# Six-axis robot arm for tending press brakes

**Who needs it and why**
- A rental firm places these arms in sheet metal shops for weeks or months. They are moved often, run by new operators and crashed now and then.
- The arm rides on a floor track. It feeds blanks to the press, follows the bend and stacks the parts. Its sheet gripper is included.

**Targets**
- 2,000 a year.
- 50 kg at the tool flange, gripper included; 2,050 mm reach to the wrist centre.
- Oiled sheets of steel, stainless steel or aluminium, up to 35 kg, from 350 × 600 mm. The edges must stay free for the press.
- A full 360° turn at the base, with no dead sector.
- At least 150°/s at base, shoulder and elbow, and 220°/s at the wrist.
- Positions repeat within ±0.2 mm at full reach.
- At most 800 kg with gripper, without sheet.
- IP54 in oil mist and scale.

**Hard use**
- If power or air fails, the arm holds its pose and the sheet.
- After a full-speed run into an end of travel at base, shoulder or elbow, only small parts need renewing.
- Every motor can be changed on site without opening a gear case.
- A crane moves the arm in one piece, and its cables unplug at one place.

**Must fit**
- Track carriage: eight M16 screws, four on 590 × 600 mm and four on 590 × 200 mm.
- Tool flange: ISO 9409-1-100-6-M8.
- The customer's cabinet: 200 V three-phase servo outputs, 90 V for brakes, 5 V for encoders, 24 V for the tool. Air comes in an 8 mm hose.

**The maker**
- A robot builder with a foundry and machine shop. It can't grind gear flanks and has no furnace to age castings.

The designer's answer:

## What the arm has to withstand

With the hand pointing down, the payload hangs 1.90 m from the shoulder at full reach: 50 kg × 9.81 × 1.90 = 932 N m, before the arm's own weight. Every kilogram beyond the elbow therefore counts. The other hard cases are a crash at full speed, and a sheet pulled sideways when the base stops.

## Reach without a heavy elbow

1. **Open serial arm.** The shoulder stands 150 mm out, the lower arm is 870 mm, and the forearm runs 1,016 mm forward and 170 mm up. That gives 150 + 870 + √(1,016² + 170²) = 2,050 mm. A parallelogram could move the J3 motor and reducer (38 kg) to the shoulder and save 38 × 9.81 × 0.87 = 324 N m. It would add links, though, and lock up short of 180°; I want 270° at the elbow so that the arm folds.

2. **Wrist motors behind the forearm.** Three motors of 4.5 kg at the wrist would add about 120 N m at J2 (13.5 kg moved 0.9 m) and take their cables across one or two turning joints. They sit on the elbow's gear case and drive through three nested shafts. The controller corrects the coupling between them.

3. **Iron near the base, aluminium further out.** Base, turret and lower arm are ductile iron. J2's full 7,800 N m peak bends the lower arm's slimmest section, 136 mm deep with 10 mm walls (163 cm³), to 48 MPa. The forearm is A356, used as cast: J3's 3,900 N m on its 134/118 mm tube (94 cm³) gives 41 MPa. In iron it would weigh 2.6 times as much. The small wrist body is iron.

## Six drives

4. **Cycloidal reducers with their own main bearings.** Each one is joint and gearbox together. All motors run to 4,000 rpm and have spring-applied brakes.

| Axis | Ratio | Rated, N m | Reducer, N m | Speed |
|---|---|---|---|---|
| J1 | 96/30 × 35 = 112 | 1,970 | 2,550 | 175°/s |
| J2 | 129 | 3,090 | 3,136 | 175°/s |
| J3 | 129 | 1,440 | 1,568 | 175°/s |
| J4 | 73/26 × 31 = 87 | 260 | 490 | 250°/s |
| J5 | 68/31 × 41 = 90 | 260 | 412 | 250°/s |
| J6 | 63/36 × 18/20 × 41 = 65 | 195 | 245 | 355°/s |

   A 41 kg sheet lies 479 mm from the J5 axis. With the gripper it asks 193 + 27 = 220 N m of J4 or J5, before the hand's own weight.

5. **Gears this shop can cut.** Spur gears run as quenched and need extra backlash, so they sit ahead of the reducers, which divide it. At J1, 0.3 mm at 144 mm radius, divided by 35, is 0.2 minutes of arc, or 0.12 mm at full reach. Bevels are bought as lapped pairs and set with shims.

6. **Motors that come out alone.** All three wrist pairs have 99 mm centres, but their wheels step down toward the motors. The J4 and J5 pinions pass the wheels behind their own with at least 1 mm to spare: 99 − 28 − 70 for J4.

## A full turn, and a stop that gives

7. **Tipping lever at J1.** A fixed 50 mm lug against a 50 mm striker at 280 mm radius would cost 20° of travel. Instead the striker throws over a 25 × 50 mm steel lever, which leans 18° either way in a pocket of the base. J1's peak pushes with 5,900 / 0.28 = 21 kN, about 100 mm above the pocket's lip, and stresses the lever to about 200 MPa. In a crash the lever bends and is renewed.

8. **Crush slugs at J2 and J3.** Soft aluminium slugs sit on horns of the lower arm. At J2, drive and weight push with (7,800 + 3,090) / 0.2 = 54 kN; the slug stands 64 kN and yields above that.

## Holding an oiled sheet by one face

9. **Suction.** Magnets fail on aluminium and most stainless sheet, and clamps take up the edge that the press needs. Eight treaded 125 mm cups cover 289 × 515 mm. They hold 3,840 N in pull and 3,360 N in shear. A 42 kg sheet, slightly more than the payload leaves room for, asks 412 N in pull and, by estimate, 1,306 N in shear in a hard J1 stop: together half. Flow valves shut off uncovered cups. A latching valve keeps the vacuum through a power failure, and a non-return valve keeps it for a while after the air fails.

## Cables through a turning base

10. **Hollow J1.** The motor stands beside the axis, so the harness rises through a 70 mm bore. 490 mm of it takes 180° each way, or 370° a metre; its thickest core bears 400°. Outside, a sleeve loops past J2 and J3 between saddles. No motor cable crosses the wrist, and the vacuum passes J6 in a rotary union.

11. **One connector plate.** Power, signals and air enter at the rear of the base. Backup cells there keep the encoder counts.

## Making the pieces

- **Sand castings:** base, turret, lower arm and wrist body in iron; elbow and swing housings in A356. Cored hollows suit the foundry and this volume, and ask for draft and machining stock.
- **Gravity die castings:** forearm, gear case cover and gear lid, in shapes that draw from a die; the forearm is cast round a sand core.
- **Gears:** 16MnCr5, turned, hobbed and case hardened, with ground bores or journals.
- **Shafts and sleeves:** turned 42CrMo4 and C45.
- **Plates and brackets:** laser cut, and bent where needed.
- **Encoder caps:** injection moulded.
- **Bought:** motors, reducers, bevels, bearings, seals, valve island, rotary union, cups and connectors.

## Assembly and service

1. Fit the stop, harness tongue and cable tube to the base on an open stand.
2. Bolt the J1 reducer to the turret, lower both, and bolt the carrier from inside the base.
3. Add the J1 motor, J2 reducer, lower arm and J2 motor, then the elbow with its reducer and the J3 motor.
4. Build forearm and wrist on the bench, shim the bevels, and bolt the whole to the elbow. Add the wrist motors.
5. Fit the equipment, harness and connector plate, then the carriage plate.
6. Add the gripper, hoses and saddles. Grease the seven spaces with their outlets open, and master the axes at their notches.

Support the arm before removing a motor, because its brake leaves with it.

## Check against the brief

- **Reach:** met, 2,050 mm.
- **Payload:** to be tested. I estimate that the stretched arm with 50 kg uses all of J2's rated 3,090 N m, so there is no reserve for long holds. With the hand level, sheet and gripper add about 220 N m, which would take J2 above its rating. Before release, the loads on J2 and on J5 must be worked out in that pose, over real cycles; an axis above its rating needs a larger drive.
- **Sheets:** met. The gripper weighs about 9 kg and leaves 41 kg; the cup field leaves 30 and 42 mm of edge free on the smallest blank.
- **Full turn:** met, ±180°.
- **Speed:** met, 175°/s for the 150 asked, and at least 250°/s for 220 at the wrist.
- **Repeatability:** to be tested; the reducers' lost motion adds to the gears'. ±0.2 mm is ±0.34 minutes of arc at J1; if its reducer loses more, positions must be approached from one side.
- **Mass:** met. The budget is 659 kg; the built arm may come to about 710 kg of the 800 allowed.
- **IP54:** to be tested.
- **Power or air failure:** met for the pose, by the brakes: 35 × 129 = 4,515 N m at J2 against about 3,310 with the hand level. For the sheet it is not met: the latching valve keeps suction on without current, but once the air fails, leaks at the cups limit how long the non-return valve keeps the vacuum. Before release, a vacuum tank sized from measured leaks must be added on the turret, where it does not load J2, to hold the sheet until it is propped or taken off. It must open to the cups only when the air fails, or it would slow every grip and release. The model still lacks this tank.
- **Crash:** to be tested. Counting the motors' rotors and the gripper's reach, I estimate 3.9 kJ at J1 against the 4.4 kJ the lever takes. The slugs may end at 140 and 66 kN, so the castings round them must be checked for a permanent set. At J3, 66 kN × 0.172 m is 11,350 N m; the share on the forearm and the J4 reducer (3,528 in a stop) must be worked out, and the stop softened if it is too much.
- **Motor change:** met; each motor comes out through its own seat with its pinion or input gear. The equipment plate comes off before a wrist motor.
- **Moving:** met. The cables unplug at one plate, and three M16 eyes lift the folded arm; I estimate 370 kg on the most loaded, which is rated for 700.
- **Track, flange and cabinet:** met in hole patterns, voltages and hose; the buyer must confirm each axis's current, up to 37 A, 92 A at peak, for J2.
- **2,000 a year:** to be worked out from machining hours.

Two more points stay open. J2 draws 37 A at rated torque, and its cores lie bundled with those of the other axes, so their heating is to be tested with all six at rated current together; if too hot, the cores must be thicker. The J2 and J3 loops and the vacuum hose also bend tightly near the ends of travel, so they need regular inspection, and before release any that bend tighter than their makers allow must be lengthened.

design.py (build123d, millimetres) builds the pieces and their assembly, and ends with product, the parts list, where each made piece names the folder of its shop programs. Its other words: bodies: what moves as one, the first standing still; joins: how the copies of a body hold; joints: a tree, each at 0 in the pose drawn; stops: copies that meet at the end of a range; couples: gears, screws, belts and cables; followers: pushed along until they touch; order: each copy with the way it comes from, and how far; show: about six seconds of the product at work; stands: false if it is held, hung or bolted down; mounted: what a wall, door or bench holds; pushed: stays until it is moved on; yearly: how many are made in a year; spec: the ratings, loads, sizes and flows of such a product; drives: what moves each axis; tools: tool points with their payload; harnesses: wires and cables with their ends, holds and runs, cut to length. Part 1 of 5:

FILE: design.py
"""Six-axis press brake tending arm: 50 kg at 2,050 mm, with its elbow equipment and vacuum gripper."""

import functools
import math
from typing import NamedTuple

from build123d import *


# ---------------------------------------------------------------- How sizes are listed
# In each link X runs to the right, Y forward and Z up. A station is a distance along a feature's axis.
UP, ACROSS, ALONG = Plane.XY, Plane.YZ, Plane.ZX  # points on them read (x, y), (y, z) and (z, x)
CENTRE = [(0, 0)]
# ISO 4762, by thread: pitch, head, key, clearance hole, counterbore
METRIC = {3: (0.5, 5.5, 2.5, 3.4, 6.5), 4: (0.7, 7, 3, 4.5, 8), 5: (0.8, 8.5, 4, 5.5, 10), 6: (1, 10, 5, 6.6, 11), 8: (1.25, 13, 6, 9, 15),
          10: (1.5, 16, 8, 11, 18), 12: (1.75, 18, 10, 13.5, 20), 16: (2, 24, 14, 17.5, 26), 20: (2.5, 30, 17, 24, 48)}


class Cut(NamedTuple):
    """A machined feature from station top to station bottom.
    plane: all beyond bottom; face, slot: a cutter's track; mill: a round pocket or land; spot: a land cut in one plunge; back: the far side of a flange, outside d;
    fit: an H7 seat with its lead-in; pinslot: a dowel's slot, finished on both flanks; bore: a deep bore; lead: the lead-in at its other end; groove: for an O-ring, d its middle; drill, ream, tap: holes."""
    kind: str
    frame: Plane
    points: list
    d: float
    top: float
    bottom: float
    cored: float = 0
    pitch: float = 0


class Bolts(NamedTuple):
    """A set of socket screws: heads on station seat, threads from station face, counterbores from station top; washer: diameter and thickness of a captive one."""
    frame: Plane
    points: list
    d: int
    length: float
    seat: float
    face: float
    top: float = None
    washer: tuple = None

    @property
    def way(self):
        return 1 if self.seat > self.face else -1

    @property
    def own(self):
        """The same set, for a piece that is drawn about the set's axis."""
        return self._replace(frame=UP)

    def clear(self):
        hole = Cut("drill", self.frame, self.points, METRIC[self.d][3], self.seat, self.face - self.way)
        return [hole] if self.top is None else [Cut("mill", self.frame, self.points, self.washer[0] + 2 if self.washer else METRIC[self.d][4], self.top, self.seat), hole]

    def tapped(self, through=None):
        """The threads, two pitches past the screws' tips or past a wall of that thickness."""
        pitch, end = METRIC[self.d][0], self.face - self.way * through if through else self.seat - self.way * self.length
        return [Cut("tap", self.frame, self.points, self.d, self.face, end - self.way * math.ceil(2 * pitch), pitch=pitch)]

    def places(self, link):
        return [link * self.frame.location * station(self.seat, self.way, p) for p in self.points]


class Dowels(NamedTuple):
    """Dowels that clock a joint, half their length to each side of station face."""
    frame: Plane
    points: list
    d: int
    length: int
    face: float

    def holes(self, way, frame=None, deep=None):
        return Cut("ream", frame or self.frame, self.points, self.d, self.face, self.face + way * (deep or self.length / 2 + 0.5))

    def places(self, link):
        return [link * self.frame.location * station(self.face - self.length / 2, 1, p) for p in self.points]


class Round(NamedTuple):
    """A turned form: from station start, each (diameter, end station) outside and inside; an inside diameter of 0 is solid."""
    start: float
    outside: list
    inside: list = ()
    edge: float = 0.5


class Teeth(NamedTuple):
    """Spur teeth, and what comes off their thickness for backlash, in modules."""
    module: float
    count: int
    start: float
    end: float
    thinned: float = 0.05

    @property
    def play(self):
        return round(self.thinned * self.module, 2)


class Splined(NamedTuple):
    """An involute spline, its stations on the shaft, and the play that comes off the shaft's teeth."""
    module: float
    count: int
    start: float
    end: float
    play: float

    @property
    def tips(self):
        return round(self.module * (self.count + 1.6), 2)

    @property
    def neck(self):
        """The diameter into which the hob runs out."""
        return round(self.module * (self.count - 2.5) - 0.07, 1)

    @property
    def bore(self):
        return round(self.module * (self.count - 1.4), 2)


class Bevel(NamedTuple):
    """A straight mitre gear; its apex is the origin, and its back cone ends at station back."""
    module: float
    count: int
    wide: float
    back: float
    hub: Round


class Stop(NamedTuple):
    """An end stop: a horn on the lower arm, so thick, with a crush slug on each side, and the ends of its path in the other link, where the lugs stand."""
    radius: float
    station: float
    thick: float
    d: float
    long: float
    ends: list

    def lug(self, side, outline):
        """A lug's corners at one end of the path, from (out from the slug's axis, back from the lug's face, radius)."""
        a = (max if side > 0 else min)(self.ends) + side * OVERTRAVEL
        return [(*polar(self.thick / 2 + self.long + v, a + 90 * side, polar(self.radius + u, a)), r) for u, v, r in outline[::side]]


class Key(NamedTuple):
    """A DIN 6885 parallel key on the +x side of its shaft."""
    shaft: float
    wide: float
    high: float
    long: float
    middle: float

    @property
    def floor(self):
        return self.shaft / 2 - {4: 2.5, 5: 3, 7: 4, 8: 5}[self.high]

    @property
    def roof(self):
        return self.floor + self.high + 0.3

    def seat(self):
        return Cut("slot", ACROSS, [(0, self.middle + s * (self.long - self.wide) / 2) for s in (-1, 1)], self.wide, self.shaft / 2, self.floor)

    def place(self):
        return Pos(self.floor, 0, self.middle)


class Strap(NamedTuple):
    """Bent strip: its middle line, thickness and width; the inside radius is one thickness and a half."""
    path: list
    t: float
    wide: float


class Clip(NamedTuple):
    """A rubber-lined P-clip for a bundle of diameter d: its band, its liner, its screw so far out from the bundle, and the liner's straight and arc."""
    d: float
    wide: float
    t: float
    rubber: float
    screw: tuple
    out: float
    straight: float
    arc: float

    @property
    def up(self):
        return self.d / 2 + self.rubber + self.t

    def bolt(self, seat):
        return Bolts(seat, CENTRE, *self.screw, 2 * self.t + 0.2, 0)

    def place(self, link, seat):
        return link * seat.location * Pos(-self.out, 0, 0)


class Motor(NamedTuple):
    """A servo motor: flange on z = 0, shaft toward -z, sockets toward +x; angled: the power socket's mouth looks along +y."""
    square: float
    flange: float
    stator: float
    brake: float
    pilot: float
    circle: float
    screw: tuple
    shaft: float
    reach: float
    key: tuple
    cap: tuple
    angled: bool = False


def polar(radius, angle, about=(0, 0)):
    return about[0] + radius * math.cos(math.radians(angle)), about[1] + radius * math.sin(math.radians(angle))


def circle(d, count, first=0, about=(0, 0)):
    return [polar(d / 2, first + k * 360 / count, about) for k in range(count)]


def corners(wide, long, about=(0, 0)):
    return [(about[0] + a * wide / 2, about[1] + b * long / 2) for a, b in ((1, 1), (-1, 1), (-1, -1), (1, -1))]


def station(z, way=1, at=(0, 0), turn=0):
    """A place on an axis, looking along it or against it."""
    return Pos(*at, z) * Rot(0, 0, turn) * Rot(0 if way > 0 else 180, 0, 0)


def through(frame, at):
    """The parallel axis through a point of the frame."""
    return Plane(frame.from_local_coords(at), frame.x_dir, frame.z_dir)


# ---------------------------------------------------------------- Skeleton
PLATE_T = 25
SHOULDER_OUT, SHOULDER_UP = 150, 565
LOWER_ARM, ELBOW_UP, FOREARM, FLANGE_OUT = 870, 170, 1016, 175
LEAN, RISE = 7, 17
BEND = -90 - RISE
J2_RANGE, J3_RANGE, J5_RANGE = (-90, 135), (-80, 190), (-125, 125)  # J3 against the lower arm; with J2 it gives -215 to 280 from the horizontal

FOOT = Pos(0, 0, PLATE_T)
ARM = FOOT * Pos(0, SHOULDER_OUT, SHOULDER_UP) * Rot(-LEAN, 0, 0)
ELBOW = ARM * Pos(0, 0, LOWER_ARM) * Rot(LEAN + RISE, 0, 0)
WRIST = ELBOW * Pos(0, FOREARM, ELBOW_UP)
HAND = WRIST * Rot(BEND, 0, 0)

J2_AXIS = through(ACROSS, (SHOULDER_OUT, SHOULDER_UP))  # in the turret
J3_AXIS = through(ACROSS, (0, LOWER_ARM))  # in the lower arm
J4_AXIS = through(ALONG, (ELBOW_UP, 0))  # in the elbow housing

STOCK, CROWNED = 3, 5  # left on cast faces that are machined; in the middle of those that need draft
LEAD_IN = 0.8
PILOT_PLAY, HUB_PLAY = 0.04, 0.02  # off spigots (three times that off the large ones), and off shafts under hubs
PRESS = 0.01  # interference of the bearings' seats
PIN_PLAY, PIN_FLOAT = 0.02, 1  # of a dowel in its slot: across, and along it each way
EDGE_BREAK = 0.3  # of cut edges that lie open; small plates are tumbled instead
SPLINE_ANGLE = 25
OVERTRAVEL = 2  # degrees from the end of an axis's range to its stop
GASKET_T, GASKET_GAP, GASKET_CORNERS, GASKET_HOLE = 3, 2, (10, 20), 6.5  # foam, free and squeezed; radii outside and inside
O_RINGS = {"J1 O-ring": (340, 3), "J2 O-ring": (275, 3), "J3 O-ring": (231, 3), "J4 O-ring": (179, 2), "J5 O-ring": (131, 2), "J5 cover O-ring": (123, 2), "J6 O-ring": (107, 2),
           "Main motor O-ring": (117, 2), "J3 motor O-ring": (113, 2), "Wrist motor O-ring": (83, 2), "J1 carrier O-ring": (200, 2), "J1 outlet O-ring": (14, 2), "Cable tube O-ring": (85, 2),
           "J4 carrier O-ring": (143, 2), "Nose O-ring": (90, 2), "J5 carrier O-ring": (103, 2), "Trunnion O-ring": (63, 2), "J2 carrier O-ring": (85, 2), "J3 carrier O-ring": (63, 2)}  # bore and cord
FACE_GROOVE = (2.7, 1.55)  # wide and deep: squeezes a 2 mm cord by 22%
HOSE_CLIP, MAST_CLIP = Clip(12, 12, 0.8, 1.5, (5, 10), 13.5, 5.9, 289), Clip(28, 15, 1, 1.8, (6, 8), 23, 10, 304)

# ---------------------------------------------------------------- Motors
LARGE_CAP, SMALL_CAP = (164, 34), (86, 30)  # across flats, height
CAP_WALL, CAP_BRIM = 2.5, 10
CAP_ROOT, CAP_NOTCH, SHUT_OFF = CAP_WALL / 2, (18, 21), 5  # radius between brim and crown; the socket's notch, wide at its top and high; its lean in degrees
J1_MOTOR = Motor(174, 18, 150, 205, 114.3, 200, (12, 35), 35, 79, (10, 8, 50), LARGE_CAP, True)
J2_MOTOR = J1_MOTOR._replace(stator=185, brake=240, angled=False)
J3_MOTOR = Motor(130, 14, 135, 180, 110, 145, (8, 30), 24, 58, (8, 7, 32), SMALL_CAP)
WRIST_MOTOR = Motor(90, 9, 110, 146, 80, 100, (6, 20), 14, 37, (5, 5, 20), SMALL_CAP)
SHAFT_SHOULDER = 8  # in front of each motor's flange


def motor_bolts(motor, frame, face, way, at=CENTRE):
    return Bolts(frame, [p for c in at for p in circle(motor.circle, 4, 45, c)], *motor.screw, face + way * motor.flange, face)


def cap_bolts(cap):
    return Bolts(UP, circle(cap[0] - 2, 4, 22.5), 3, 8, CAP_WALL, 0)


def grease_ports(frame, points, face, inner):
    """Inlet or outlet of a grease space: M10x1, and a passage on to station inner."""
    way = 1 if face > inner else -1
    return [Cut("tap", frame, points, 10, face, face - way * 10, pitch=1), Cut("drill", frame, points, 5, face - way * 10, inner)]


def through_seat(frame, d, inner, face, cored):
    """A motor's seat, bored through from the reducer's side so that both run in line."""
    return [Cut("fit", frame, CENTRE, d, inner, face + 1, cored), Cut("lead", frame, CENTRE, d, face, face - 1)]


def ring_groove(frame, bore, face, way, at=CENTRE):
    return Cut("groove", frame, at, bore + 2, face, face + way * FACE_GROOVE[1])


def slotted(holes):
    """Dowel holes in the piece that is set on. The last is a slot that points at the other, or at the pilot, so that its dowel only clocks the joint."""
    *others, at = holes.points
    fixed = (others or CENTRE)[0]
    angle = math.degrees(math.atan2(at[1] - fixed[1], at[0] - fixed[0]))
    slot = holes._replace(kind="pinslot", points=[polar(s * PIN_FLOAT, angle, at) for s in (-1, 1)], d=holes.d + PIN_PLAY)
    return [holes._replace(points=others), slot] if others else [slot]


def zero_notch(joint, frame, rim, face, way):
    """A mastering notch in a link's rim: at the axis's zero, one gauge enters it and the notch of the next link."""
    wide, deep, long = NOTCH
    return Cut("slot", frame, [polar(r, NOTCH_ANGLES[joint]) for r in (rim - long + wide / 2, rim + wide)], wide, face, face + way * deep)


NOTCH, NOTCH_ANGLES = (5, 3, 7), {"J1": 30, "J2": 22.5, "J3": 180, "J4": 180, "J5": 180, "J6": 330}
WASHER_M8 = (16, 1.6)

# ---------------------------------------------------------------- Base and J1
FOOT_SIZE, FOOT_T, FOOT_PAD = (550, 535), 18, 38
BASE_R, BASE_TOP, BASE_WALL = (228, 206), 252, 12
REAR_BOX, REAR_FACE, WINDOW = (320, 212), -380, (256, 140, 108)  # wide, high; station; window's size and height
J1_RING, J1_PILOT, J1_CARRIER = 400, 345, 290
J1_SEAT, J1_FACE = 217, 320
TUBE_D = 80
STOP_BOSS, STOP_FLOOR, STOP_FACE = (200, 173), 256, 282  # wide and high; stations
STOP_PIVOT, STOP_SWING, STOP_PIN, STOP_PLAY = 78, 18, (25, 50, 20), 0.5  # the pin: diameter, length, and the end that is pressed into the plate up to its shoulder
STOP_T, STOP_WIDE, STOP_WAIST, STOP_TIP = 25, 50, 110, (222, 28)
STOP_LIP, STOP_FLARE, STOP_MOUTH = 80, 24, 40  # the lip from the pivot; the flare's angle, and the width of its cut
STOP_PLATE = (130, 186, 10)
STOP_PLATE_AT = (STOP_BOSS[1] - 70, 0)
STOP_BOLTS = Bolts(ALONG, corners(90, 152, STOP_PLATE_AT), 12, 30, STOP_FACE + STOP_PLATE[2], STOP_FACE)
STOP_WALL = STOP_SWING - 0.25
STOP_THROATS = {s: polar(-STOP_MOUTH / 2, s * (STOP_WALL + STOP_FLARE + 90), polar(STOP_WIDE / 2 + STOP_PLAY, s * (STOP_WALL + 90), polar(STOP_LIP, s * STOP_WALL, (STOP_PIVOT, 0)))) for s in (-1, 1)}
STOP_POCKET = [*(Cut("slot", ALONG, [(STOP_PIVOT, 0), polar(STOP_WAIST + 10, side * STOP_WALL, (STOP_PIVOT, 0))], STOP_WIDE + 2 * STOP_PLAY - 10 * (not side), STOP_FACE, STOP_FLOOR) for side in (-1, 1, 0)),
               *(Cut("slot", ALONG, [at, polar(STOP_MOUTH, side * (STOP_WALL + STOP_FLARE), at)], STOP_MOUTH, STOP_FACE, STOP_FLOOR) for side, at in STOP_THROATS.items())]
STRIKER_D, STRIKER_OUT, STRIKER_ENDS = 50, 280, (248, 372)
FOOT_BOLTS = Bolts(UP, corners(460, 445), 20, 65, FOOT_PAD + 3, 0, FOOT_PAD + STOCK + 1)
FOOT_WASHERS = FOOT_BOLTS._replace(seat=FOOT_PAD)
J1_CARRIER_BOLTS = Bolts(UP, circle(236, 12), 16, 65, J1_SEAT - 39, J1_SEAT, J1_SEAT - 43)  # from inside the base
FOOT_DOWELS, J1_CARRIER_DOWEL = Dowels(UP, circle(506, 2), 12, 32, 0), Dowels(UP, [polar(118, 15)], 10, 20, J1_SEAT)
TUBE_BOLTS = Bolts(UP, circle(100, 4, 45), 6, 16, J1_SEAT + 8, J1_SEAT)
BASE_BACK = Plane((0, REAR_FACE, WINDOW[2]), (1, 0, 0), (0, -1, 0))
PANEL = BASE_BACK.offset(GASKET_GAP)
PANEL_SIZE, PANEL_T = (300, 186), 6
PANEL_BOLTS = Bolts(PANEL, [*corners(280, 110), *corners(140, 166)], 6, 20, PANEL_T, -GASKET_GAP)
BOX_FLOOR, TONGUE_SIZE, TONGUE_AT, TONGUE_TIE = 13, (30, 145, 6), (0, -232.5), -175
TONGUE_BOLTS = Bolts(UP, [(0, -250), (0, -290)], 6, 12, 7, BOX_FLOOR, 0)
BASE_ROOF, GUTTER, BASE_EARTH = J1_SEAT - 18, J1_SEAT + 7, polar(165, 250)
RIB_X, RIB_FACE = (-114, 114), 216
# The fixtures' screws pass through these holes, which are plugged afterwards
RIB_HOLES = Cut("tap", ALONG, [(z, x) for x in RIB_X for z in (60, 120)], 10, RIB_FACE, RIB_FACE - 10, pitch=1)
ROOF_HOLES = Cut("tap", UP, circle(324, 4, 20), 10, GUTTER, GUTTER - 10, pitch=1)
RIB_BORES, ROOF_BORES = Cut("drill", ALONG, RIB_HOLES.points, 8.5, RIB_FACE, 160), Cut("drill", UP, ROOF_HOLES.points, 8.5, GUTTER, BASE_ROOF - 2)
# Two holes empty the gutter round the reducer to the outside
DRAINS = [Cut("drill", Plane((0, 0, GUTTER + 6.5), (0, 0, 1), (*polar(1, a), 0)), CENTRE, 12, BASE_R[1] + 4, J1_PILOT / 2) for a in (55, 235)]
WEEP = Cut("slot", UP, [(BASE_R[0] - 30, 60), (FOOT_SIZE[0] / 2 + 5, 60)], 5, 0, 2)  # lets condensation out under the foot
J1_OUTLET, J1_OUTLET_FACE = Plane((0, 0, J1_SEAT - 9), (0, 0, 1), (*polar(1, -15), 0)), 211  # the old grease leaves under the reducer
J1_PASSAGE = Cut("drill", UP, [polar(118, -15)], 8, J1_SEAT, J1_SEAT - 10)
BASE_GROOVES = {name: ring_groove(UP, O_RINGS[name][0], J1_SEAT, -1, at) for name, at in (("J1 carrier O-ring", CENTRE), ("Cable tube O-ring", CENTRE), ("J1 outlet O-ring", J1_PASSAGE.points))}
BASE_CUTS = [
    Cut("plane", UP, CENTRE, 900, -STOCK, 0), WEEP, *J1_CARRIER_BOLTS.clear(), *TONGUE_BOLTS.clear(), *slotted(FOOT_DOWELS.holes(1, deep=FOOT_T + 2)), Cut("tap", UP, [BASE_EARTH], 6, BASE_ROOF, BASE_ROOF + 10, pitch=1),
    Cut("fit", UP, CENTRE, J1_CARRIER, GUTTER, J1_SEAT, 70), Cut("fit", UP, CENTRE, TUBE_D, J1_SEAT, J1_SEAT - 22, 70), *slotted(J1_CARRIER_DOWEL.holes(-1)), zero_notch("J1", UP, BASE_R[1] - 4, BASE_TOP, -1),
    *BASE_GROOVES.values(), *FOOT_WASHERS.clear(), *TUBE_BOLTS.tapped(), RIB_BORES, ROOF_BORES, RIB_HOLES, ROOF_HOLES, *DRAINS, *PANEL_BOLTS.tapped(),
    Cut("tap", J1_OUTLET, CENTRE, 10, J1_OUTLET_FACE, J1_OUTLET_FACE - 10, pitch=1), Cut("drill", J1_OUTLET, CENTRE, 8.5, J1_OUTLET_FACE - 10, 110), J1_PASSAGE,
    Cut("plane", ALONG, CENTRE, 500, STOP_FACE + 6, STOP_FACE),
    *STOP_POCKET, Cut("ream", ALONG, [(STOP_PIVOT, 0)], STOP_PIN[0], STOP_FLOOR, STOP_BOLTS.seat - STOP_PIN[1]), *STOP_BOLTS.tapped(),
]

# ---------------------------------------------------------------- Turret and J2
DISC_R, DISC_EDGE, DECK, CENTRE_BOSS = 235, 340, 385, 398
CENTRE_TEETH, PINION_TEETH = Teeth(3, 96, 339, 361), Teeth(3, 30, 338, 363)
J1_MOTOR_AT, J1_MOTOR_FACE = (0, -CENTRE_TEETH.module * (CENTRE_TEETH.count + PINION_TEETH.count) / 2), 495
GEAR_ROOM = (316, 367)  # diameter, ceiling
J2_RING, J2_PILOT, J2_CARRIER = 330, 280, 245
J2_FACE, J2_SEAT, J2_WALL, J2_MOTOR_FACE = -163, -222, -92, -62
# The cheek: its reach from the J2 axis every 15 degrees from forward, and (x, share of that reach) for each section
CHEEK = [162, 162, 162, 162, 162, 162, 162, 164, 172, 190, 224, 286, 338, 358, 374, 290, 240, 214, 206, 212, 222, 200, 176, 165]
CHEEK_ROWS = [(-158, 0), (-146, 0.45), (-133, 0.9), (-120, 1), (-108, 1), (-98, 0.96)]
J2_STOP, J3_STOP = Stop(200, -177, 50, 30, 60, [90 - a for a in J2_RANGE]), Stop(172, -122, 40, 24, 48, [270 - a for a in J3_RANGE])
J2_REAR_LUG = J2_STOP.lug(1, [(-38, 0, 4), (22, 0, 4), (16, 42, 12), (-58, 66, 8)])
BUTTRESS = [(y - SHOULDER_OUT, z - SHOULDER_UP) for y, z in ((90, DECK - 2), (90, DISC_EDGE), (236, DISC_EDGE))]  # carries the forward lug back into the disc's rim
J2_FRONT_LUG = [*BUTTRESS, *J2_STOP.lug(-1, [(-44, 0, 4), (20, 0, 3)])]
J3_LUG = [p for side in (1, -1) for p in J3_STOP.lug(side, [(-60, 0, 4), (22, 0, 4), (26, 36, 12)])]  # one block for both ends, grown from barrel and neck
J1_CASE_BOLTS = Bolts(UP, [polar(186, a + s) for a in range(0, 360, 60) for s in (-9, 0, 9)], 12, 70, BASE_TOP + 16, J1_FACE, BASE_TOP + 3)  # from below, in six even groups
J1_CASE_DOWEL = Dowels(UP, [polar(186, 90)], 10, 20, J1_FACE)
PINION_ROOM = 110  # cored, 7 mm clear of the pinion all round
J1_MOTOR_BOLTS = motor_bolts(J1_MOTOR, UP, J1_MOTOR_FACE, 1, [J1_MOTOR_AT])
J2_CASE_BOLTS = Bolts(J2_AXIS, circle(304, 16, 11.25), 12, 30, J2_FACE - 11, J2_FACE, J2_FACE - 24)
J2_MOTOR_BOLTS = motor_bolts(J2_MOTOR, J2_AXIS, J2_MOTOR_FACE, 1)
BRACKET_T, TREE_T = 5, 10
MAST_FACE, MAST_Y, OUTRIGGER_FACE = -94, -66, -236
MAST_BOLTS = Bolts(ACROSS, [(MAST_Y, 590), (MAST_Y, 622)], 8, 20, MAST_FACE + BRACKET_T, MAST_FACE)
OUTRIGGER_BOLTS = Bolts(ACROSS, [(-35, 358), (35, 358)], 8, 20, OUTRIGGER_FACE - BRACKET_T, OUTRIGGER_FACE)
TREE_FACE = -J1_MOTOR.square / 2 - 1
TREE_BOLTS = Bolts(ACROSS, [(y, J1_MOTOR_FACE - 11) for y in (-220, -244)], 6, 20, TREE_FACE - TREE_T, TREE_FACE)
J1_PORTS, J2_PORTS = [polar(125, 0)], [polar(112, 90)]
DECK_HOLES = Cut("drill", UP, [polar(212, a) for a in (-45, 15, 75, 205)], 8.5, DECK, J1_FACE)  # for the fixture's screws
# Two spot-faced threads on the cheek, and one in a boss on its rim, take the user's equipment
CHEEK_SEATS, RIM_SEAT = [Plane(at, (0, 1, 0), (-1, 0, 0)) for at in ((-142, -70, 608), (-149, -50, 520))], Plane((-115, -88, 670), (1, 0, 0), (0, *polar(1, 114)))
# Three upright seats for M16 lifting eyes (DIN 580, 700 kg each), which come out before the robot runs. It is lifted folded, with J2 at -55 degrees and the forearm 25 below level:
# its centre of gravity then lies between them, slings of 2 m and more hang clear, and the most loaded eye carries 370 kg
BARREL_EYE, BARREL_EYE_FACE = (-105, 235), 722
EYE_SEATS = [([BARREL_EYE], 46, BARREL_EYE_FACE), ([polar(208, a) for a in (212, 328)], 38, DECK - 3)]
TURRET_CUTS = [
    Cut("plane", UP, CENTRE, 900, J1_FACE - 2 * STOCK, J1_FACE), Cut("fit", UP, CENTRE, J1_PILOT, J1_FACE, J1_FACE + 14, GEAR_ROOM[0] - 2),
    Cut("fit", UP, CENTRE, 125 - PRESS, GEAR_ROOM[1], GEAR_ROOM[1] + 13, 90), Cut("mill", UP, CENTRE, 116, GEAR_ROOM[1] + 13, GEAR_ROOM[1] + 15, 90),
    Cut("fit", UP, CENTRE, 100, GEAR_ROOM[1] + 15, GEAR_ROOM[1] + 26, 84),
    Cut("fit", UP, [(0, -STRIKER_OUT)], STRIKER_D, J1_FACE, STRIKER_ENDS[1]), *J1_CASE_BOLTS.tapped(), *slotted(J1_CASE_DOWEL.holes(1)), zero_notch("J1", UP, J1_RING / 2 + 8, J1_FACE, 1),
    Cut("face", UP, (corners(142, 142, J1_MOTOR_AT) * 2)[:5], 40, J1_MOTOR_FACE + STOCK, J1_MOTOR_FACE),
    Cut("mill", UP, [J1_MOTOR_AT], 150, J1_MOTOR_FACE + STOCK, J1_MOTOR_FACE, 102),
    Cut("fit", UP, [J1_MOTOR_AT], J1_MOTOR.pilot, J1_MOTOR_FACE, J1_MOTOR_FACE - 14, 102),
    *J1_MOTOR_BOLTS.tapped(), DECK_HOLES,
    Cut("mill", UP, J1_PORTS, 24, DECK + 2, DECK - 1), *grease_ports(UP, J1_PORTS, DECK - 1, GEAR_ROOM[1] - 2),
    Cut("mill", J2_AXIS, CENTRE, J2_RING + 6, J2_FACE - STOCK, J2_FACE, 268), Cut("fit", J2_AXIS, CENTRE, J2_PILOT, J2_FACE, J2_FACE + 46, 254), *J2_CASE_BOLTS.tapped(),
    Cut("plane", ACROSS, [(0, 358)], 400, OUTRIGGER_FACE - CROWNED, OUTRIGGER_FACE), *OUTRIGGER_BOLTS.tapped(),
    Cut("mill", J2_AXIS, CENTRE, 298, J2_MOTOR_FACE + STOCK, J2_MOTOR_FACE, 104), *through_seat(J2_AXIS, J2_MOTOR.pilot, J2_WALL, J2_MOTOR_FACE, 104),
    *J2_MOTOR_BOLTS.tapped(), *grease_ports(J2_AXIS, J2_PORTS, J2_MOTOR_FACE, J2_WALL - 1),
    *MAST_BOLTS.tapped(), *TREE_BOLTS.tapped(), zero_notch("J2", J2_AXIS, J2_RING / 2, J2_FACE, 1), Cut("tap", RIM_SEAT, CENTRE, 10, 0, -16, pitch=1.5),
    *(cut for at, d, face in EYE_SEATS for cut in (Cut("spot", UP, at, d, face + STOCK, face), Cut("tap", UP, at, 16, face, face - 31, pitch=2))),
    *(cut for seat in CHEEK_SEATS for cut in (Cut("mill", seat, CENTRE, 22, 9, 0), Cut("tap", seat, CENTRE, 10, 0, -16, pitch=1.5))),
]

# ---------------------------------------------------------------- Lower arm and J3
J3_RING, J3_PILOT, J3_CARRIER = 280, 236, 204
J3_FACE, J3_SEAT, J3_WALL, J3_MOTOR_FACE = -110, -160, -53, -24
SHOULDER_HUB, ELBOW_HUB = (-190, -246, -286), (-132, -182, -226)  # stations of rim, screw seats and crown
# Shank: height, outer and inner x, half depth, fullness
SHANK = [(50, -262, -226, 128, 3), (130, -298, -198, 106, 3.5), (205, -318, -197, 84, 4), (300, -316, -190, 75, 4.5), (560, -296, -166, 68, 4.5),
         (680, -286, -146, 72, 4), (750, -258, -138, 86, 3.5), (822, -208, -164, 104, 3)]
ARM_WALL, CORE_HOLES = 10, (312, 594)
SHOULDER_RIM, ELBOW_RIM = (34, 6), (38, 1.5)  # depth of the trough inside a hub's rim, and how far the rim leans in toward its root, through which it is fed
SLEEVE_D, SADDLE_T, SADDLE_LONG, GUARD_LONG = 45, 2, 40, 160
SADDLE_PITCH = SLEEVE_D + 33
ARM_PADS = [(225, -322), (450, -318), (690, -293)]  # height and face of the lower clamp, the guard and the upper clamp
ARM_SEATS = [Plane((x, 0, z), (0, 1, 0), (-1, 0, 0)) for z, x in ARM_PADS]
PAD_LONG, PAD_HALF = (SADDLE_LONG, GUARD_LONG, SADDLE_LONG), SADDLE_PITCH / 2 + 14
SHOULDER_POCKETS, ELBOW_POCKETS = circle(156, 4, 45), circle(124, 3, 30)
J2_CARRIER_BOLTS = Bolts(ACROSS, [p for k, c in enumerate(SHOULDER_POCKETS) for p in circle(36, 3, 225 + 90 * k, c)], 16, 45, SHOULDER_HUB[1], J2_SEAT)
J3_CARRIER_BOLTS = Bolts(J3_AXIS, [p for k, c in enumerate(ELBOW_POCKETS) for p in circle(30, 3, 210 + 120 * k, c)], 12, 40, ELBOW_HUB[1], J3_SEAT)
J2_DOWEL, J3_DOWEL = Dowels(ACROSS, [polar(100, 0)], 10, 20, J2_SEAT), Dowels(J3_AXIS, [polar(80, 90)], 10, 20, J3_SEAT)
HORNS = [(J2_STOP, J2_STOP.radius), (J3_STOP, LOWER_ARM - J3_STOP.radius)]  # with their heights
SLUG_BOLT = Bolts(UP, CENTRE, 6, 20, 8, 0)
SLUG_SEATS = [Plane((stop.station, s * stop.thick / 2, z), (0, 0, 1), (0, s, 0)) for stop, z in HORNS for s in (-1, 1)]
ARM_EARTH = Plane((-311, 42, 335), (0, 1, 0), (-1, 0, 0))


def saddle_bolts(seat, rows=(0,)):
    return Bolts(seat, [(s * SADDLE_PITCH / 2, y) for y in rows for s in (-1, 1)], 5, 8, SADDLE_T, 0)


GUARD_BOLTS = saddle_bolts(ARM_SEATS[1], (-55, 55))
LIFTING_THREADS = [Cut("tap", ACROSS, [(-13, z), (13, z)], 10, x, x + 16, pitch=1.5) for z, x in zip(CORE_HOLES, (-317, -295))]
HUB_HOLES = Cut("drill", ACROSS, [(0, 0), (0, LOWER_ARM)], 8.5, -200, -290)  # for the fixture's screws
# Grease goes into J2 and J3 beside the motor, through the reducer into the well of the arm's hub, and out at the hub's crown
HUB_OUTLETS = [Cut("tap", frame, CENTRE, 10, crown, crown + 10, pitch=1) for frame, crown in ((ACROSS, SHOULDER_HUB[2]), (J3_AXIS, ELBOW_HUB[2]))]
J2_PASSAGES = [Cut("mill", UP, CENTRE, 80, J2_SEAT, J2_SEAT + 6), Cut("drill", UP, circle(70, 3), 8, J2_SEAT, J2_WALL)]
J3_PASSAGES = [Cut("mill", UP, CENTRE, 60, J3_SEAT, J3_SEAT + 4), Cut("drill", UP, circle(53, 3), 6, J3_SEAT, J3_WALL)]
ARM_GROOVES = {name: ring_groove(frame, O_RINGS[name][0], seat, -1) for name, frame, seat in (("J2 carrier O-ring", ACROSS, J2_SEAT), ("J3 carrier O-ring", J3_AXIS, J3_SEAT))}
ARM_CUTS = [
    Cut("mill", ACROSS, CENTRE, J2_RING + 6, SHOULDER_HUB[0] + CROWNED, SHOULDER_HUB[0], 298), Cut("fit", ACROSS, CENTRE, J2_CARRIER, J2_SEAT + 7, J2_SEAT, 64),
    Cut("mill", J3_AXIS, CENTRE, J3_RING + 6, ELBOW_HUB[0] + CROWNED, ELBOW_HUB[0], 254), Cut("fit", J3_AXIS, CENTRE, J3_CARRIER, J3_SEAT + 5, J3_SEAT, 44),
    *slotted(J2_DOWEL.holes(-1)), *slotted(J3_DOWEL.holes(-1)), zero_notch("J2", ACROSS, J2_RING / 2, SHOULDER_HUB[0], -1), zero_notch("J3", J3_AXIS, J3_RING / 2, ELBOW_HUB[0], -1),
    *(SLUG_BOLT._replace(frame=seat).tapped()[0] for seat in SLUG_SEATS), Cut("mill", ARM_EARTH, CENTRE, 18, CROWNED, 0), Cut("tap", ARM_EARTH, CENTRE, 6, 0, -14, pitch=1),
    Cut("mill", ACROSS, SHOULDER_POCKETS, 70, -292, SHOULDER_HUB[1]), Cut("mill", J3_AXIS, ELBOW_POCKETS, 58, -244, ELBOW_HUB[1]),
    *J2_CARRIER_BOLTS.clear(), *J3_CARRIER_BOLTS.clear(),
    *(Cut("face", s, [(x, y) for k, x in enumerate((-48, -16, 16, 48)) for y in (-long / 2, long / 2)[::(-1) ** k]], 40, CROWNED, 0) for s, long in zip(ARM_SEATS, PAD_LONG)),
    *saddle_bolts(ARM_SEATS[0]).tapped(), *saddle_bolts(ARM_SEATS[2]).tapped(), *GUARD_BOLTS.tapped(), *LIFTING_THREADS, HUB_HOLES, *HUB_OUTLETS, *ARM_GROOVES.values(),
]

# ---------------------------------------------------------------- Elbow housing, wrist gear case and J4
# Teeth of pinion and wheel. The pairs are stepped, so that each pinion passes the wheels behind its own with 1 mm to spare, and any motor comes out alone
WRIST_PAIRS, WRIST_MODULE = {"J4": (26, 73), "J5": (31, 68), "J6": (36, 63)}, 2
WHEEL_FACES = {"J4": (254, 268), "J5": (232, 246), "J6": (212, 226)}
MOTOR_ANGLES = {"J4": -45, "J5": 30, "J6": 105}  # from the top toward the right
MOTORS_AT = [polar(WRIST_MODULE * sum(WRIST_PAIRS[j]) / 2, a) for j, a in MOTOR_ANGLES.items()]
CASE_BACK, CASE_FLOOR, CASE_FACE, COVER_FACE = 186, 207, 272, 300
CASE_LOBE, CASE_R, CASE_RIM = 61, 130, 20
CASE_OUTLINE = [*((p, CASE_LOBE) for p in MOTORS_AT), ((0, 0), CASE_R)]
# Neck: y, left and right x, bottom and top z, fullness
NECK = [(30, -102, -42, -118, 126, 4), (110, -104, -30, -72, 142, 4), (185, -104, 14, 12, 160, 4), (256, -86, 52, 78, 186, 3)]
NECK_WALL, NECK_HOLE, ELBOW_PARTING = 13, (152, 62), -72
NECK_ROOT = 12  # the radius in which the neck runs into the gear case and its tail boss
J4_RING, J4_PILOT, J4_CARRIER = 222, 182, 156
J4_SEAT, J4_FACE = 296, 358
TAIL_BOSS, TAIL_BEARING = 172, (197, 205)  # stations of the plug and the bearing at the inner shaft's rear end
J3_CASE_BOLTS = Bolts(ACROSS, circle(258, 12, 15), 10, 30, J3_FACE - 9, J3_FACE, J3_FACE - 20)
J3_MOTOR_BOLTS = motor_bolts(J3_MOTOR, ACROSS, J3_MOTOR_FACE, 1)
WRIST_MOTOR_BOLTS = motor_bolts(WRIST_MOTOR, J4_AXIS, CASE_BACK, -1, MOTORS_AT)
COVER_BOLTS = Bolts(J4_AXIS, [*(polar(CASE_LOBE - CASE_RIM / 2, a + s, p) for p, a in zip(MOTORS_AT, MOTOR_ANGLES.values()) for s in (-39, 39)), *(polar(CASE_R - CASE_RIM / 2, a) for a in range(150, 271, 40)),
                              *(polar(129, a) for a in (-7.5, 67.5))], 8, 35, COVER_FACE - 9, CASE_FACE, COVER_FACE)
COVER_DOWELS = [polar(CASE_R - CASE_RIM / 2, 210), polar(CASE_LOBE - CASE_RIM / 2, MOTOR_ANGLES["J5"], MOTORS_AT[1])]
J4_CARRIER_BOLTS = Bolts(J4_AXIS, circle(124, 16, 11.25), 8, 30, CASE_FACE + 11, J4_SEAT, CASE_FACE, WASHER_M8)  # 20 kN each, 150 MPa under the washer; J3's peak asks 5.7 kN
J4_CARRIER_DOWEL = Dowels(J4_AXIS, [polar(52, 0)], 8, 16, J4_SEAT)
TAIL_BOLTS = Bolts(J4_AXIS, circle(40, 2), 5, 12, TAIL_BEARING[1] + 1.2, TAIL_BEARING[1])  # their washers shut the bearing in
STAY_X, STAY_WIDE, STAY_TOP = (-82, 82), 36, 385
STAY_BOLTS = Bolts(J4_AXIS, [(z, x) for x in STAY_X for z in (90, 106)], 8, 16, COVER_FACE + BRACKET_T, COVER_FACE)
RACK_BACK, RACK_T = -80, 6
RACK_BOLTS = Bolts(ACROSS, [(-106, -22), (-106, 22)], 8, 20, J3_MOTOR_FACE + RACK_T, J3_MOTOR_FACE)
LOOP_R, LOOP_ANGLE, LOOP_FACE = 245, 38, -135  # the harness bracket stands in the sector that the lower arm never reaches
LOOP_BOLTS = Bolts(ACROSS, [polar(30, LOOP_ANGLE - 90, polar(LOOP_R + s, LOOP_ANGLE)) for s in (-18, 18)], 8, 20, LOOP_FACE - BRACKET_T, LOOP_FACE)
J3_PORTS, CASE_PORTS = [polar(90, 90)], [polar(122, -57), polar(126, 105)]
TOOLING_HOLES = Cut("drill", ACROSS, [NECK_HOLE, (126, 155)], 8.5, 20, -140)
ELBOW_CUTS = [
    Cut("plane", J4_AXIS, CENTRE, 500, CASE_FACE + STOCK, CASE_FACE), Cut("mill", J4_AXIS, CENTRE, 62, CASE_FLOOR, TAIL_BEARING[1]), Cut("fit", J4_AXIS, CENTRE, 28 - PRESS, *TAIL_BEARING[::-1]),
    Cut("mill", J4_AXIS, CENTRE, 23, TAIL_BEARING[0], TAIL_BOSS + 13), *TAIL_BOLTS.tapped(), Cut("tap", J4_AXIS, CENTRE, 20, TAIL_BOSS, TAIL_BOSS + 16, pitch=1.5),
    *COVER_BOLTS.tapped(), Cut("ream", J4_AXIS, COVER_DOWELS, 6, CASE_FACE, CASE_FACE - 10),
    *(Cut("face", J4_AXIS, (corners(58, 58, at) * 2)[:5], 40, CASE_BACK - STOCK, CASE_BACK) for at in MOTORS_AT),
    Cut("fit", J4_AXIS, MOTORS_AT, WRIST_MOTOR.pilot, CASE_BACK, CASE_FLOOR + 2, 70), *WRIST_MOTOR_BOLTS.tapped(),
    Cut("plane", ACROSS, LOOP_BOLTS.points[:1], 260, LOOP_FACE - STOCK, LOOP_FACE), *LOOP_BOLTS.tapped(),
    Cut("mill", ACROSS, CENTRE, J3_RING + 6, J3_FACE - STOCK, J3_FACE, 226), Cut("fit", ACROSS, CENTRE, J3_PILOT, J3_FACE, J3_FACE + 38, 212), *J3_CASE_BOLTS.tapped(),
    Cut("mill", ACROSS, CENTRE, 256, J3_MOTOR_FACE + STOCK + 2, J3_MOTOR_FACE, 100), *through_seat(ACROSS, J3_MOTOR.pilot, J3_WALL, J3_MOTOR_FACE, 100),
    *J3_MOTOR_BOLTS.tapped(), *RACK_BOLTS.tapped(), *grease_ports(ACROSS, J3_PORTS, J3_MOTOR_FACE, J3_WALL - 3), TOOLING_HOLES, zero_notch("J3", ACROSS, J3_RING / 2, J3_FACE, 1),
]
COVER_GROOVE = ring_groove(UP, O_RINGS["J4 carrier O-ring"][0], J4_SEAT, -1)
COVER_CUTS = [
    Cut("plane", UP, CENTRE, 500, CASE_FACE - STOCK, CASE_FACE), *J4_CARRIER_BOLTS.own.clear(), *slotted(Cut("ream", UP, COVER_DOWELS, 6, CASE_FACE, CASE_FACE + 11)),
    Cut("plane", UP, CENTRE, 500, COVER_FACE + STOCK, COVER_FACE), Cut("fit", UP, CENTRE, J4_CARRIER, COVER_FACE, J4_SEAT, 80), COVER_GROOVE, *slotted(J4_CARRIER_DOWEL.holes(-1, UP)), zero_notch("J4", UP, CASE_R, COVER_FACE, -1),
    *COVER_BOLTS.own.clear(), *STAY_BOLTS.own.tapped(), *grease_ports(UP, CASE_PORTS, COVER_FACE, CASE_FACE - 1),
]

# ---------------------------------------------------------------- Forearm
WRIST_BACK, WRIST_FLANGE, NECK_BORE = -154, 140, 62
NOSE = FOREARM + WRIST_BACK
FOREARM_R, FOREARM_WALL = (67, 52), 8  # at root and nose
FOREARM_BOLTS = Bolts(J4_AXIS, circle(204, 16, 11.25), 8, 30, J4_FACE + 17, J4_FACE, washer=WASHER_M8)
WRIST_BOLTS = Bolts(ALONG, circle(122, 6), 10, 30, WRIST_BACK + 13, WRIST_BACK)  # driven from the front, past the wrist body's drum
FOREARM_DOWEL, NOSE_DOWEL = Dowels(J4_AXIS, [polar(102, 0)], 8, 16, J4_FACE), Dowels(ALONG, [polar(58, 30)], 8, 16, WRIST_BACK)
FOREARM_AXIS = UP.rotated((0, 0, 90))  # the J4 axis in the forearm's own frame
CLIP_SEAT = through(ACROSS, (0, NOSE - 86)).offset(60)  # of the hose's clip
CLIP_BOLT = HOSE_CLIP.bolt(CLIP_SEAT)
FOREARM_CUTS = [
    Cut("plane", UP, CENTRE, 300, J4_FACE - CROWNED, J4_FACE), Cut("fit", UP, CENTRE, J4_PILOT, J4_FACE, J4_FACE + 8, 114),
    Cut("back", UP, CENTRE, 186, FOREARM_BOLTS.seat, FOREARM_BOLTS.seat + 6), Cut("drill", UP, FOREARM_BOLTS.points, 9, J4_FACE, FOREARM_BOLTS.seat + 1),
    *slotted(FOREARM_DOWEL.holes(1, FOREARM_AXIS)), zero_notch("J4", FOREARM_AXIS, J4_RING / 2, J4_FACE, 1),
    Cut("plane", UP, CENTRE, 300, NOSE + CROWNED, NOSE), Cut("fit", UP, CENTRE, NECK_BORE, NOSE, NOSE - 8, 48),
    *WRIST_BOLTS._replace(frame=FOREARM_AXIS.offset(FOREARM)).tapped(21), NOSE_DOWEL.holes(-1, FOREARM_AXIS.offset(FOREARM)), *CLIP_BOLT.tapped(),
]

# ---------------------------------------------------------------- Wrist
J5_RING, J5_PILOT, J5_CARRIER = 160, 134, 112
J5_SEAT, J5_FACE, TRUNNION_SEAT = -42, -68, 42
FORK, GEAR_FLOOR, LID_FACE = (-48, 45), 68, 78
TRUNNION_SEAL = 48  # its station
J6_RING, J6_PILOT, J6_CARRIER = 134, 110, 94
J6_FACE, J6_SEAT = 124, 163
CROSS_TEETH, IDLER_TEETH, UPPER_TEETH = (Teeth(2, count, 74, 86, 0.03) for count in (20, 22, 18))
IDLER_AT = (CROSS_TEETH.count + IDLER_TEETH.count, 0)
UPPER_AT = (IDLER_AT[0] + IDLER_TEETH.count + UPPER_TEETH.count, 0)
UPPER_AXIS = through(ACROSS, UPPER_AT)
CARTRIDGE_D = 40
LID_OUTLINE = [((0, 0), 61), (UPPER_AT, 42)]
J5_CARRIER_BOLTS = Bolts(ACROSS, [polar(45, s * a) for a in (20, 58, 96, 134) for s in (1, -1)], 8, 65, J5_SEAT - 53, J5_SEAT, J5_SEAT - 64)
SLEEVE_BOLTS = Bolts(ALONG, circle(71, 4, 45), 4, 12, WRIST_BACK + 4.5, WRIST_BACK + 9)  # press the neck sleeve on the outer rings of the quill's bearings
SLEEVE_GAP = 0.7  # under the sleeve's flange, so that it clamps the narrowest pair of bearings too
J5_CASE_BOLTS = Bolts(ACROSS, circle(148, 12, 15), 5, 35, J5_FACE - 24, J5_FACE)
TRUNNION_BOLTS = Bolts(ACROSS, circle(55, 6, 30), 5, 30, TRUNNION_SEAT + 22, TRUNNION_SEAT, GEAR_FLOOR + 3)
CARTRIDGE_BOLTS = Bolts(UPPER_AXIS, [polar(24.5, a) for a in (-100, 0, 100)], 3, 10, GEAR_FLOOR + 3, GEAR_FLOOR)
LID_BOLTS = Bolts(ACROSS, [*(polar(55, a) for a in (75, 145, 215, 285)), *(polar(36, a, UPPER_AT) for a in (-55, 55))], 4, 16, LID_FACE + 7, LID_FACE, LID_FACE + 12)
LID_DOWELS = [polar(54, 180), polar(36, 90, UPPER_AT)]
J6_CASE_BOLTS = Bolts(ALONG, circle(122, 12, 15), 5, 20, J6_FACE + 11, J6_FACE, J6_FACE + 18)
FLANGE_BOLTS = Bolts(ALONG, circle(78, 12, 15), 6, 16, FLANGE_OUT - 6.5, J6_SEAT, FLANGE_OUT)
UNION_FACE = FLANGE_OUT + 60  # the tool side of the vacuum's rotary union
TOOL_BOLTS = Bolts(ALONG, circle(100, 6, 0), 8, 80, UNION_FACE + 10, FLANGE_OUT)  # ISO 9409-1-100-6-M8
TOOL_DOWEL = [polar(50, 30)]
FLANGE_DOWEL = Dowels(ALONG, [polar(39, 90)], 5, 10, J6_SEAT)
# Grease goes in at the J5 cover, through the reducer and both bevel pairs, and out under the wrist body; in at the left cheek, through the last bevel pair and the J6 reducer, and out inside the flange;
# and through the gear lid from end to end
J5_CROWN, J5_OUTLET, J5_OUTLET_FACE, J6_INLET, J6_OUTLET = -114, [(8, 0)], -40, [(96, 0)], [polar(14, 0)]
J5_PASSAGES = Cut("drill", UP, circle(50, 3), 6, J5_CARRIER_BOLTS.top, J5_SEAT)
J6_OUTLET_CUTS = grease_ports(UP, J6_OUTLET, J6_SEAT, J6_FACE - 17)
WRIST_GROOVES = {name: ring_groove(frame, O_RINGS[name][0], face, way) for name, frame, face, way in
                 (("Nose O-ring", ALONG, WRIST_BACK, 1), ("J5 carrier O-ring", ACROSS, J5_SEAT, 1), ("Trunnion O-ring", ACROSS, TRUNNION_SEAT, -1))}

WRIST_BODY_CUTS = [
    Cut("plane", ALONG, CENTRE, 300, WRIST_BACK - CROWNED, WRIST_BACK), Cut("mill", ALONG, CENTRE, 81, WRIST_BACK, SLEEVE_BOLTS.face, 50), *SLEEVE_BOLTS.tapped(),
    Cut("fit", ALONG, CENTRE, NECK_BORE - PRESS, SLEEVE_BOLTS.face, -55, 50), Cut("bore", ALONG, CENTRE, 57.5, -55, -15, 53.5),
    Cut("back", ALONG, CENTRE, 104, WRIST_BOLTS.seat, WRIST_BOLTS.seat + 6), Cut("drill", ALONG, WRIST_BOLTS.points, 11, WRIST_BACK, WRIST_BOLTS.seat + 1), *slotted(NOSE_DOWEL.holes(1)),
    zero_notch("J5", Plane((0, 0, 0), (1, 0, 0), (0, 1, 0)), WRIST_FLANGE / 2, WRIST_BACK, 1),
    Cut("mill", ACROSS, CENTRE, 128, J5_SEAT - 3 - CROWNED, J5_SEAT - 3, 50), Cut("fit", ACROSS, CENTRE, J5_CARRIER, J5_SEAT - 3, J5_SEAT, 50), Cut("mill", ACROSS, CENTRE, 60, J5_SEAT, -14, 50), *J5_CARRIER_BOLTS.tapped(),
    Cut("mill", ACROSS, CENTRE, 84, TRUNNION_SEAT + CROWNED, TRUNNION_SEAT, 30), Cut("fit", ACROSS, CENTRE, CARTRIDGE_D, TRUNNION_SEAT, 18, 30), *TRUNNION_BOLTS.tapped(),
    *WRIST_GROOVES.values(), Cut("tap", UP, J5_OUTLET, 10, J5_OUTLET_FACE, J5_OUTLET_FACE + 17, pitch=1),
]
POST_BOLTS = Bolts(ACROSS, [(J6_INLET[0][0], z) for z in (-19, 19)], 6, 16, J5_FACE - BRACKET_T, J5_FACE)
J5_CASE_THREADS = J5_CASE_BOLTS.tapped(FORK[0] - J5_FACE)[0]
SWING_CUTS = [
    Cut("plane", ACROSS, CENTRE, 400, J5_FACE - STOCK, J5_FACE), Cut("fit", ACROSS, CENTRE, J5_PILOT, J5_FACE, FORK[0] + 1, 124), J5_CASE_THREADS, *POST_BOLTS.tapped(),
    Cut("plane", ACROSS, CENTRE, 400, LID_FACE + STOCK, LID_FACE), Cut("mill", ACROSS, CENTRE, 94, LID_FACE, GEAR_FLOOR, 76),
    Cut("mill", ACROSS, [IDLER_AT], 54, LID_FACE, GEAR_FLOOR), Cut("mill", ACROSS, [UPPER_AT], 60, LID_FACE, GEAR_FLOOR),
    Cut("fit", ACROSS, CENTRE, 90, GEAR_FLOOR, GEAR_FLOOR - 11, 76), Cut("fit", ACROSS, CENTRE, 85, GEAR_FLOOR - 11, TRUNNION_SEAL, 76),  # the bearing's outer ring floats; the reducer alone locates J5
    Cut("fit", UPPER_AXIS, CENTRE, CARTRIDGE_D, GEAR_FLOOR, 4), *CARTRIDGE_BOLTS.tapped(), *LID_BOLTS.tapped(), Cut("ream", ACROSS, LID_DOWELS, 4, LID_FACE, LID_FACE - 7),
    Cut("plane", ALONG, CENTRE, 400, J6_FACE + CROWNED, J6_FACE), Cut("fit", ALONG, CENTRE, J6_PILOT, J6_FACE, J6_FACE - 12),
    Cut("mill", ALONG, CENTRE, 98, J6_FACE - 12, J6_FACE - 18), Cut("mill", ALONG, CENTRE, 46, J6_FACE - 18, UPPER_AT[0]), *J6_CASE_BOLTS.tapped(),
    *grease_ports(ACROSS, J6_INLET, J5_FACE, -21), zero_notch("J5", ACROSS, J5_RING / 2 + 2, J5_FACE, 1), zero_notch("J6", ALONG, J6_RING / 2, J6_FACE, -1),
]
LID_CROWN, LID_PORTS = 102, [(-30, 0), (UPPER_AT[0] + 14, 0)]
LID_CUTS = [
    Cut("plane", UP, CENTRE, 400, LID_FACE - STOCK, LID_FACE), Cut("mill", UP, [IDLER_AT], 30, IDLER_TEETH.end - 2, IDLER_TEETH.end + 0.2),
    Cut("ream", UP, [IDLER_AT], 10, IDLER_TEETH.end + 0.2, LID_CROWN + 1), *slotted(Cut("ream", UP, LID_DOWELS, 4, LID_FACE, LID_FACE + 8)),
    Cut("plane", UP, CENTRE, 400, LID_CROWN + STOCK, LID_CROWN), *LID_BOLTS.own.clear(), Cut("tap", UP, LID_PORTS, 10, LID_CROWN, LID_CROWN - 10, pitch=1),
]

# ---------------------------------------------------------------- Cycloidal reducers with their own main bearings: case, carrier and input
RATIOS = {"J1": 35, "J2": 129, "J3": 129, "J4": 31, "J5": 41, "J6": 41}
RUN = 0.1  # between parts of a unit that turn in each other


def spigot(d):
    return d - PILOT_PLAY * (1 if d < 200 else 3)


SHIM = 0.5  # behind each bevel gear; the fitter picks the thickness that gives the mesh its backlash
TOE, J5_TOE, J5_HEEL = 14.5, 23, 45  # a bevel's stations run from its apex: front faces, and the seat of the J5 reducer's gear
SHAFT_BEARINGS, NECK_BEARING, TUBE_BEARING = (28, 62), (55, 79), (258, 271)
# A wheel is centred by its ground bore on a plain land; its spline only drives, and has the play that the quench asks for
WHEEL_SPLINES = {j: Splined(1, count, start, end, 0.1) for j, count, start, end in (("J4", 68, WHEEL_FACES["J4"][0], 262), ("J5", 28, WHEEL_FACES["J5"][0], 242), ("J6", 15, TAIL_BEARING[1] + 0.5, 212))}
WHEEL_LANDS = {"J4": (72, WHEEL_SPLINES["J4"].end), "J5": (30, 251), "J6": (17, 221.5)}  # diameter, and where it begins
# The bevels' splines centre them, and are soft in hub and shaft
J5_BEVEL_SPLINE, J6_BEVEL_SPLINE = Splined(0.5, 30, J5_TOE + 0.5, J5_HEEL - SHIM, 0.03), Splined(0.5, 22, TOE + 0.5, SHAFT_BEARINGS[0] - SHIM, 0.03)
SEAT_SPLINE = J6_BEVEL_SPLINE._replace(end=21)
# The long shafts are located at the elbow and slide in these two splines, none of them quenched, so that neither the stack of parts nor warmth reaches the bevels' meshes
TUBE_SPLINE, STEM_SPLINE = Splined(0.8, 38, FOREARM - 123, FOREARM - 103, 0.08), Splined(0.5, 22, 79, 93, 0.05)

J1_REDUCER = (Round(228, [(J1_PILOT, BASE_TOP + 3), (J1_RING, J1_FACE), (spigot(J1_PILOT), 323), (340.2, 327), (spigot(J1_PILOT), 330)], [(J1_CARRIER + RUN, 250), (270 + RUN, 300), (J1_CARRIER + RUN, 330)]),
              Round(J1_SEAT, [(spigot(J1_CARRIER), 250 - RUN), (270, 300 + RUN), (spigot(J1_CARRIER), 325)], [(120, 240), (84, 290), (110 + RUN, 325)]),
              Round(290 + RUN, [(110, 327), (144, CENTRE_TEETH.start), (spigot(106), GEAR_ROOM[1]), (100 + PRESS, 380)], [(86, 380)]))
J2_REDUCER = (Round(-212, [(J2_PILOT, J2_CASE_BOLTS.top), (J2_RING, J2_FACE), (spigot(J2_PILOT), -156), (275.2, -152), (spigot(J2_PILOT), -120)], [(J2_CARRIER + RUN, -190), (225 + RUN, -140), (J2_CARRIER + RUN, -120)]),
              Round(J2_SEAT, [(spigot(J2_CARRIER), -190 - RUN), (225, -140 + RUN), (spigot(J2_CARRIER), -98)], [(0, -214), (36 + RUN, -169), (58, -98)]),
              Round(-208, [(36, -168), (56, J2_MOTOR_FACE - SHAFT_SHOULDER)], [(18, -160), (11, -143), (J2_MOTOR.shaft, J2_MOTOR_FACE - SHAFT_SHOULDER)]))
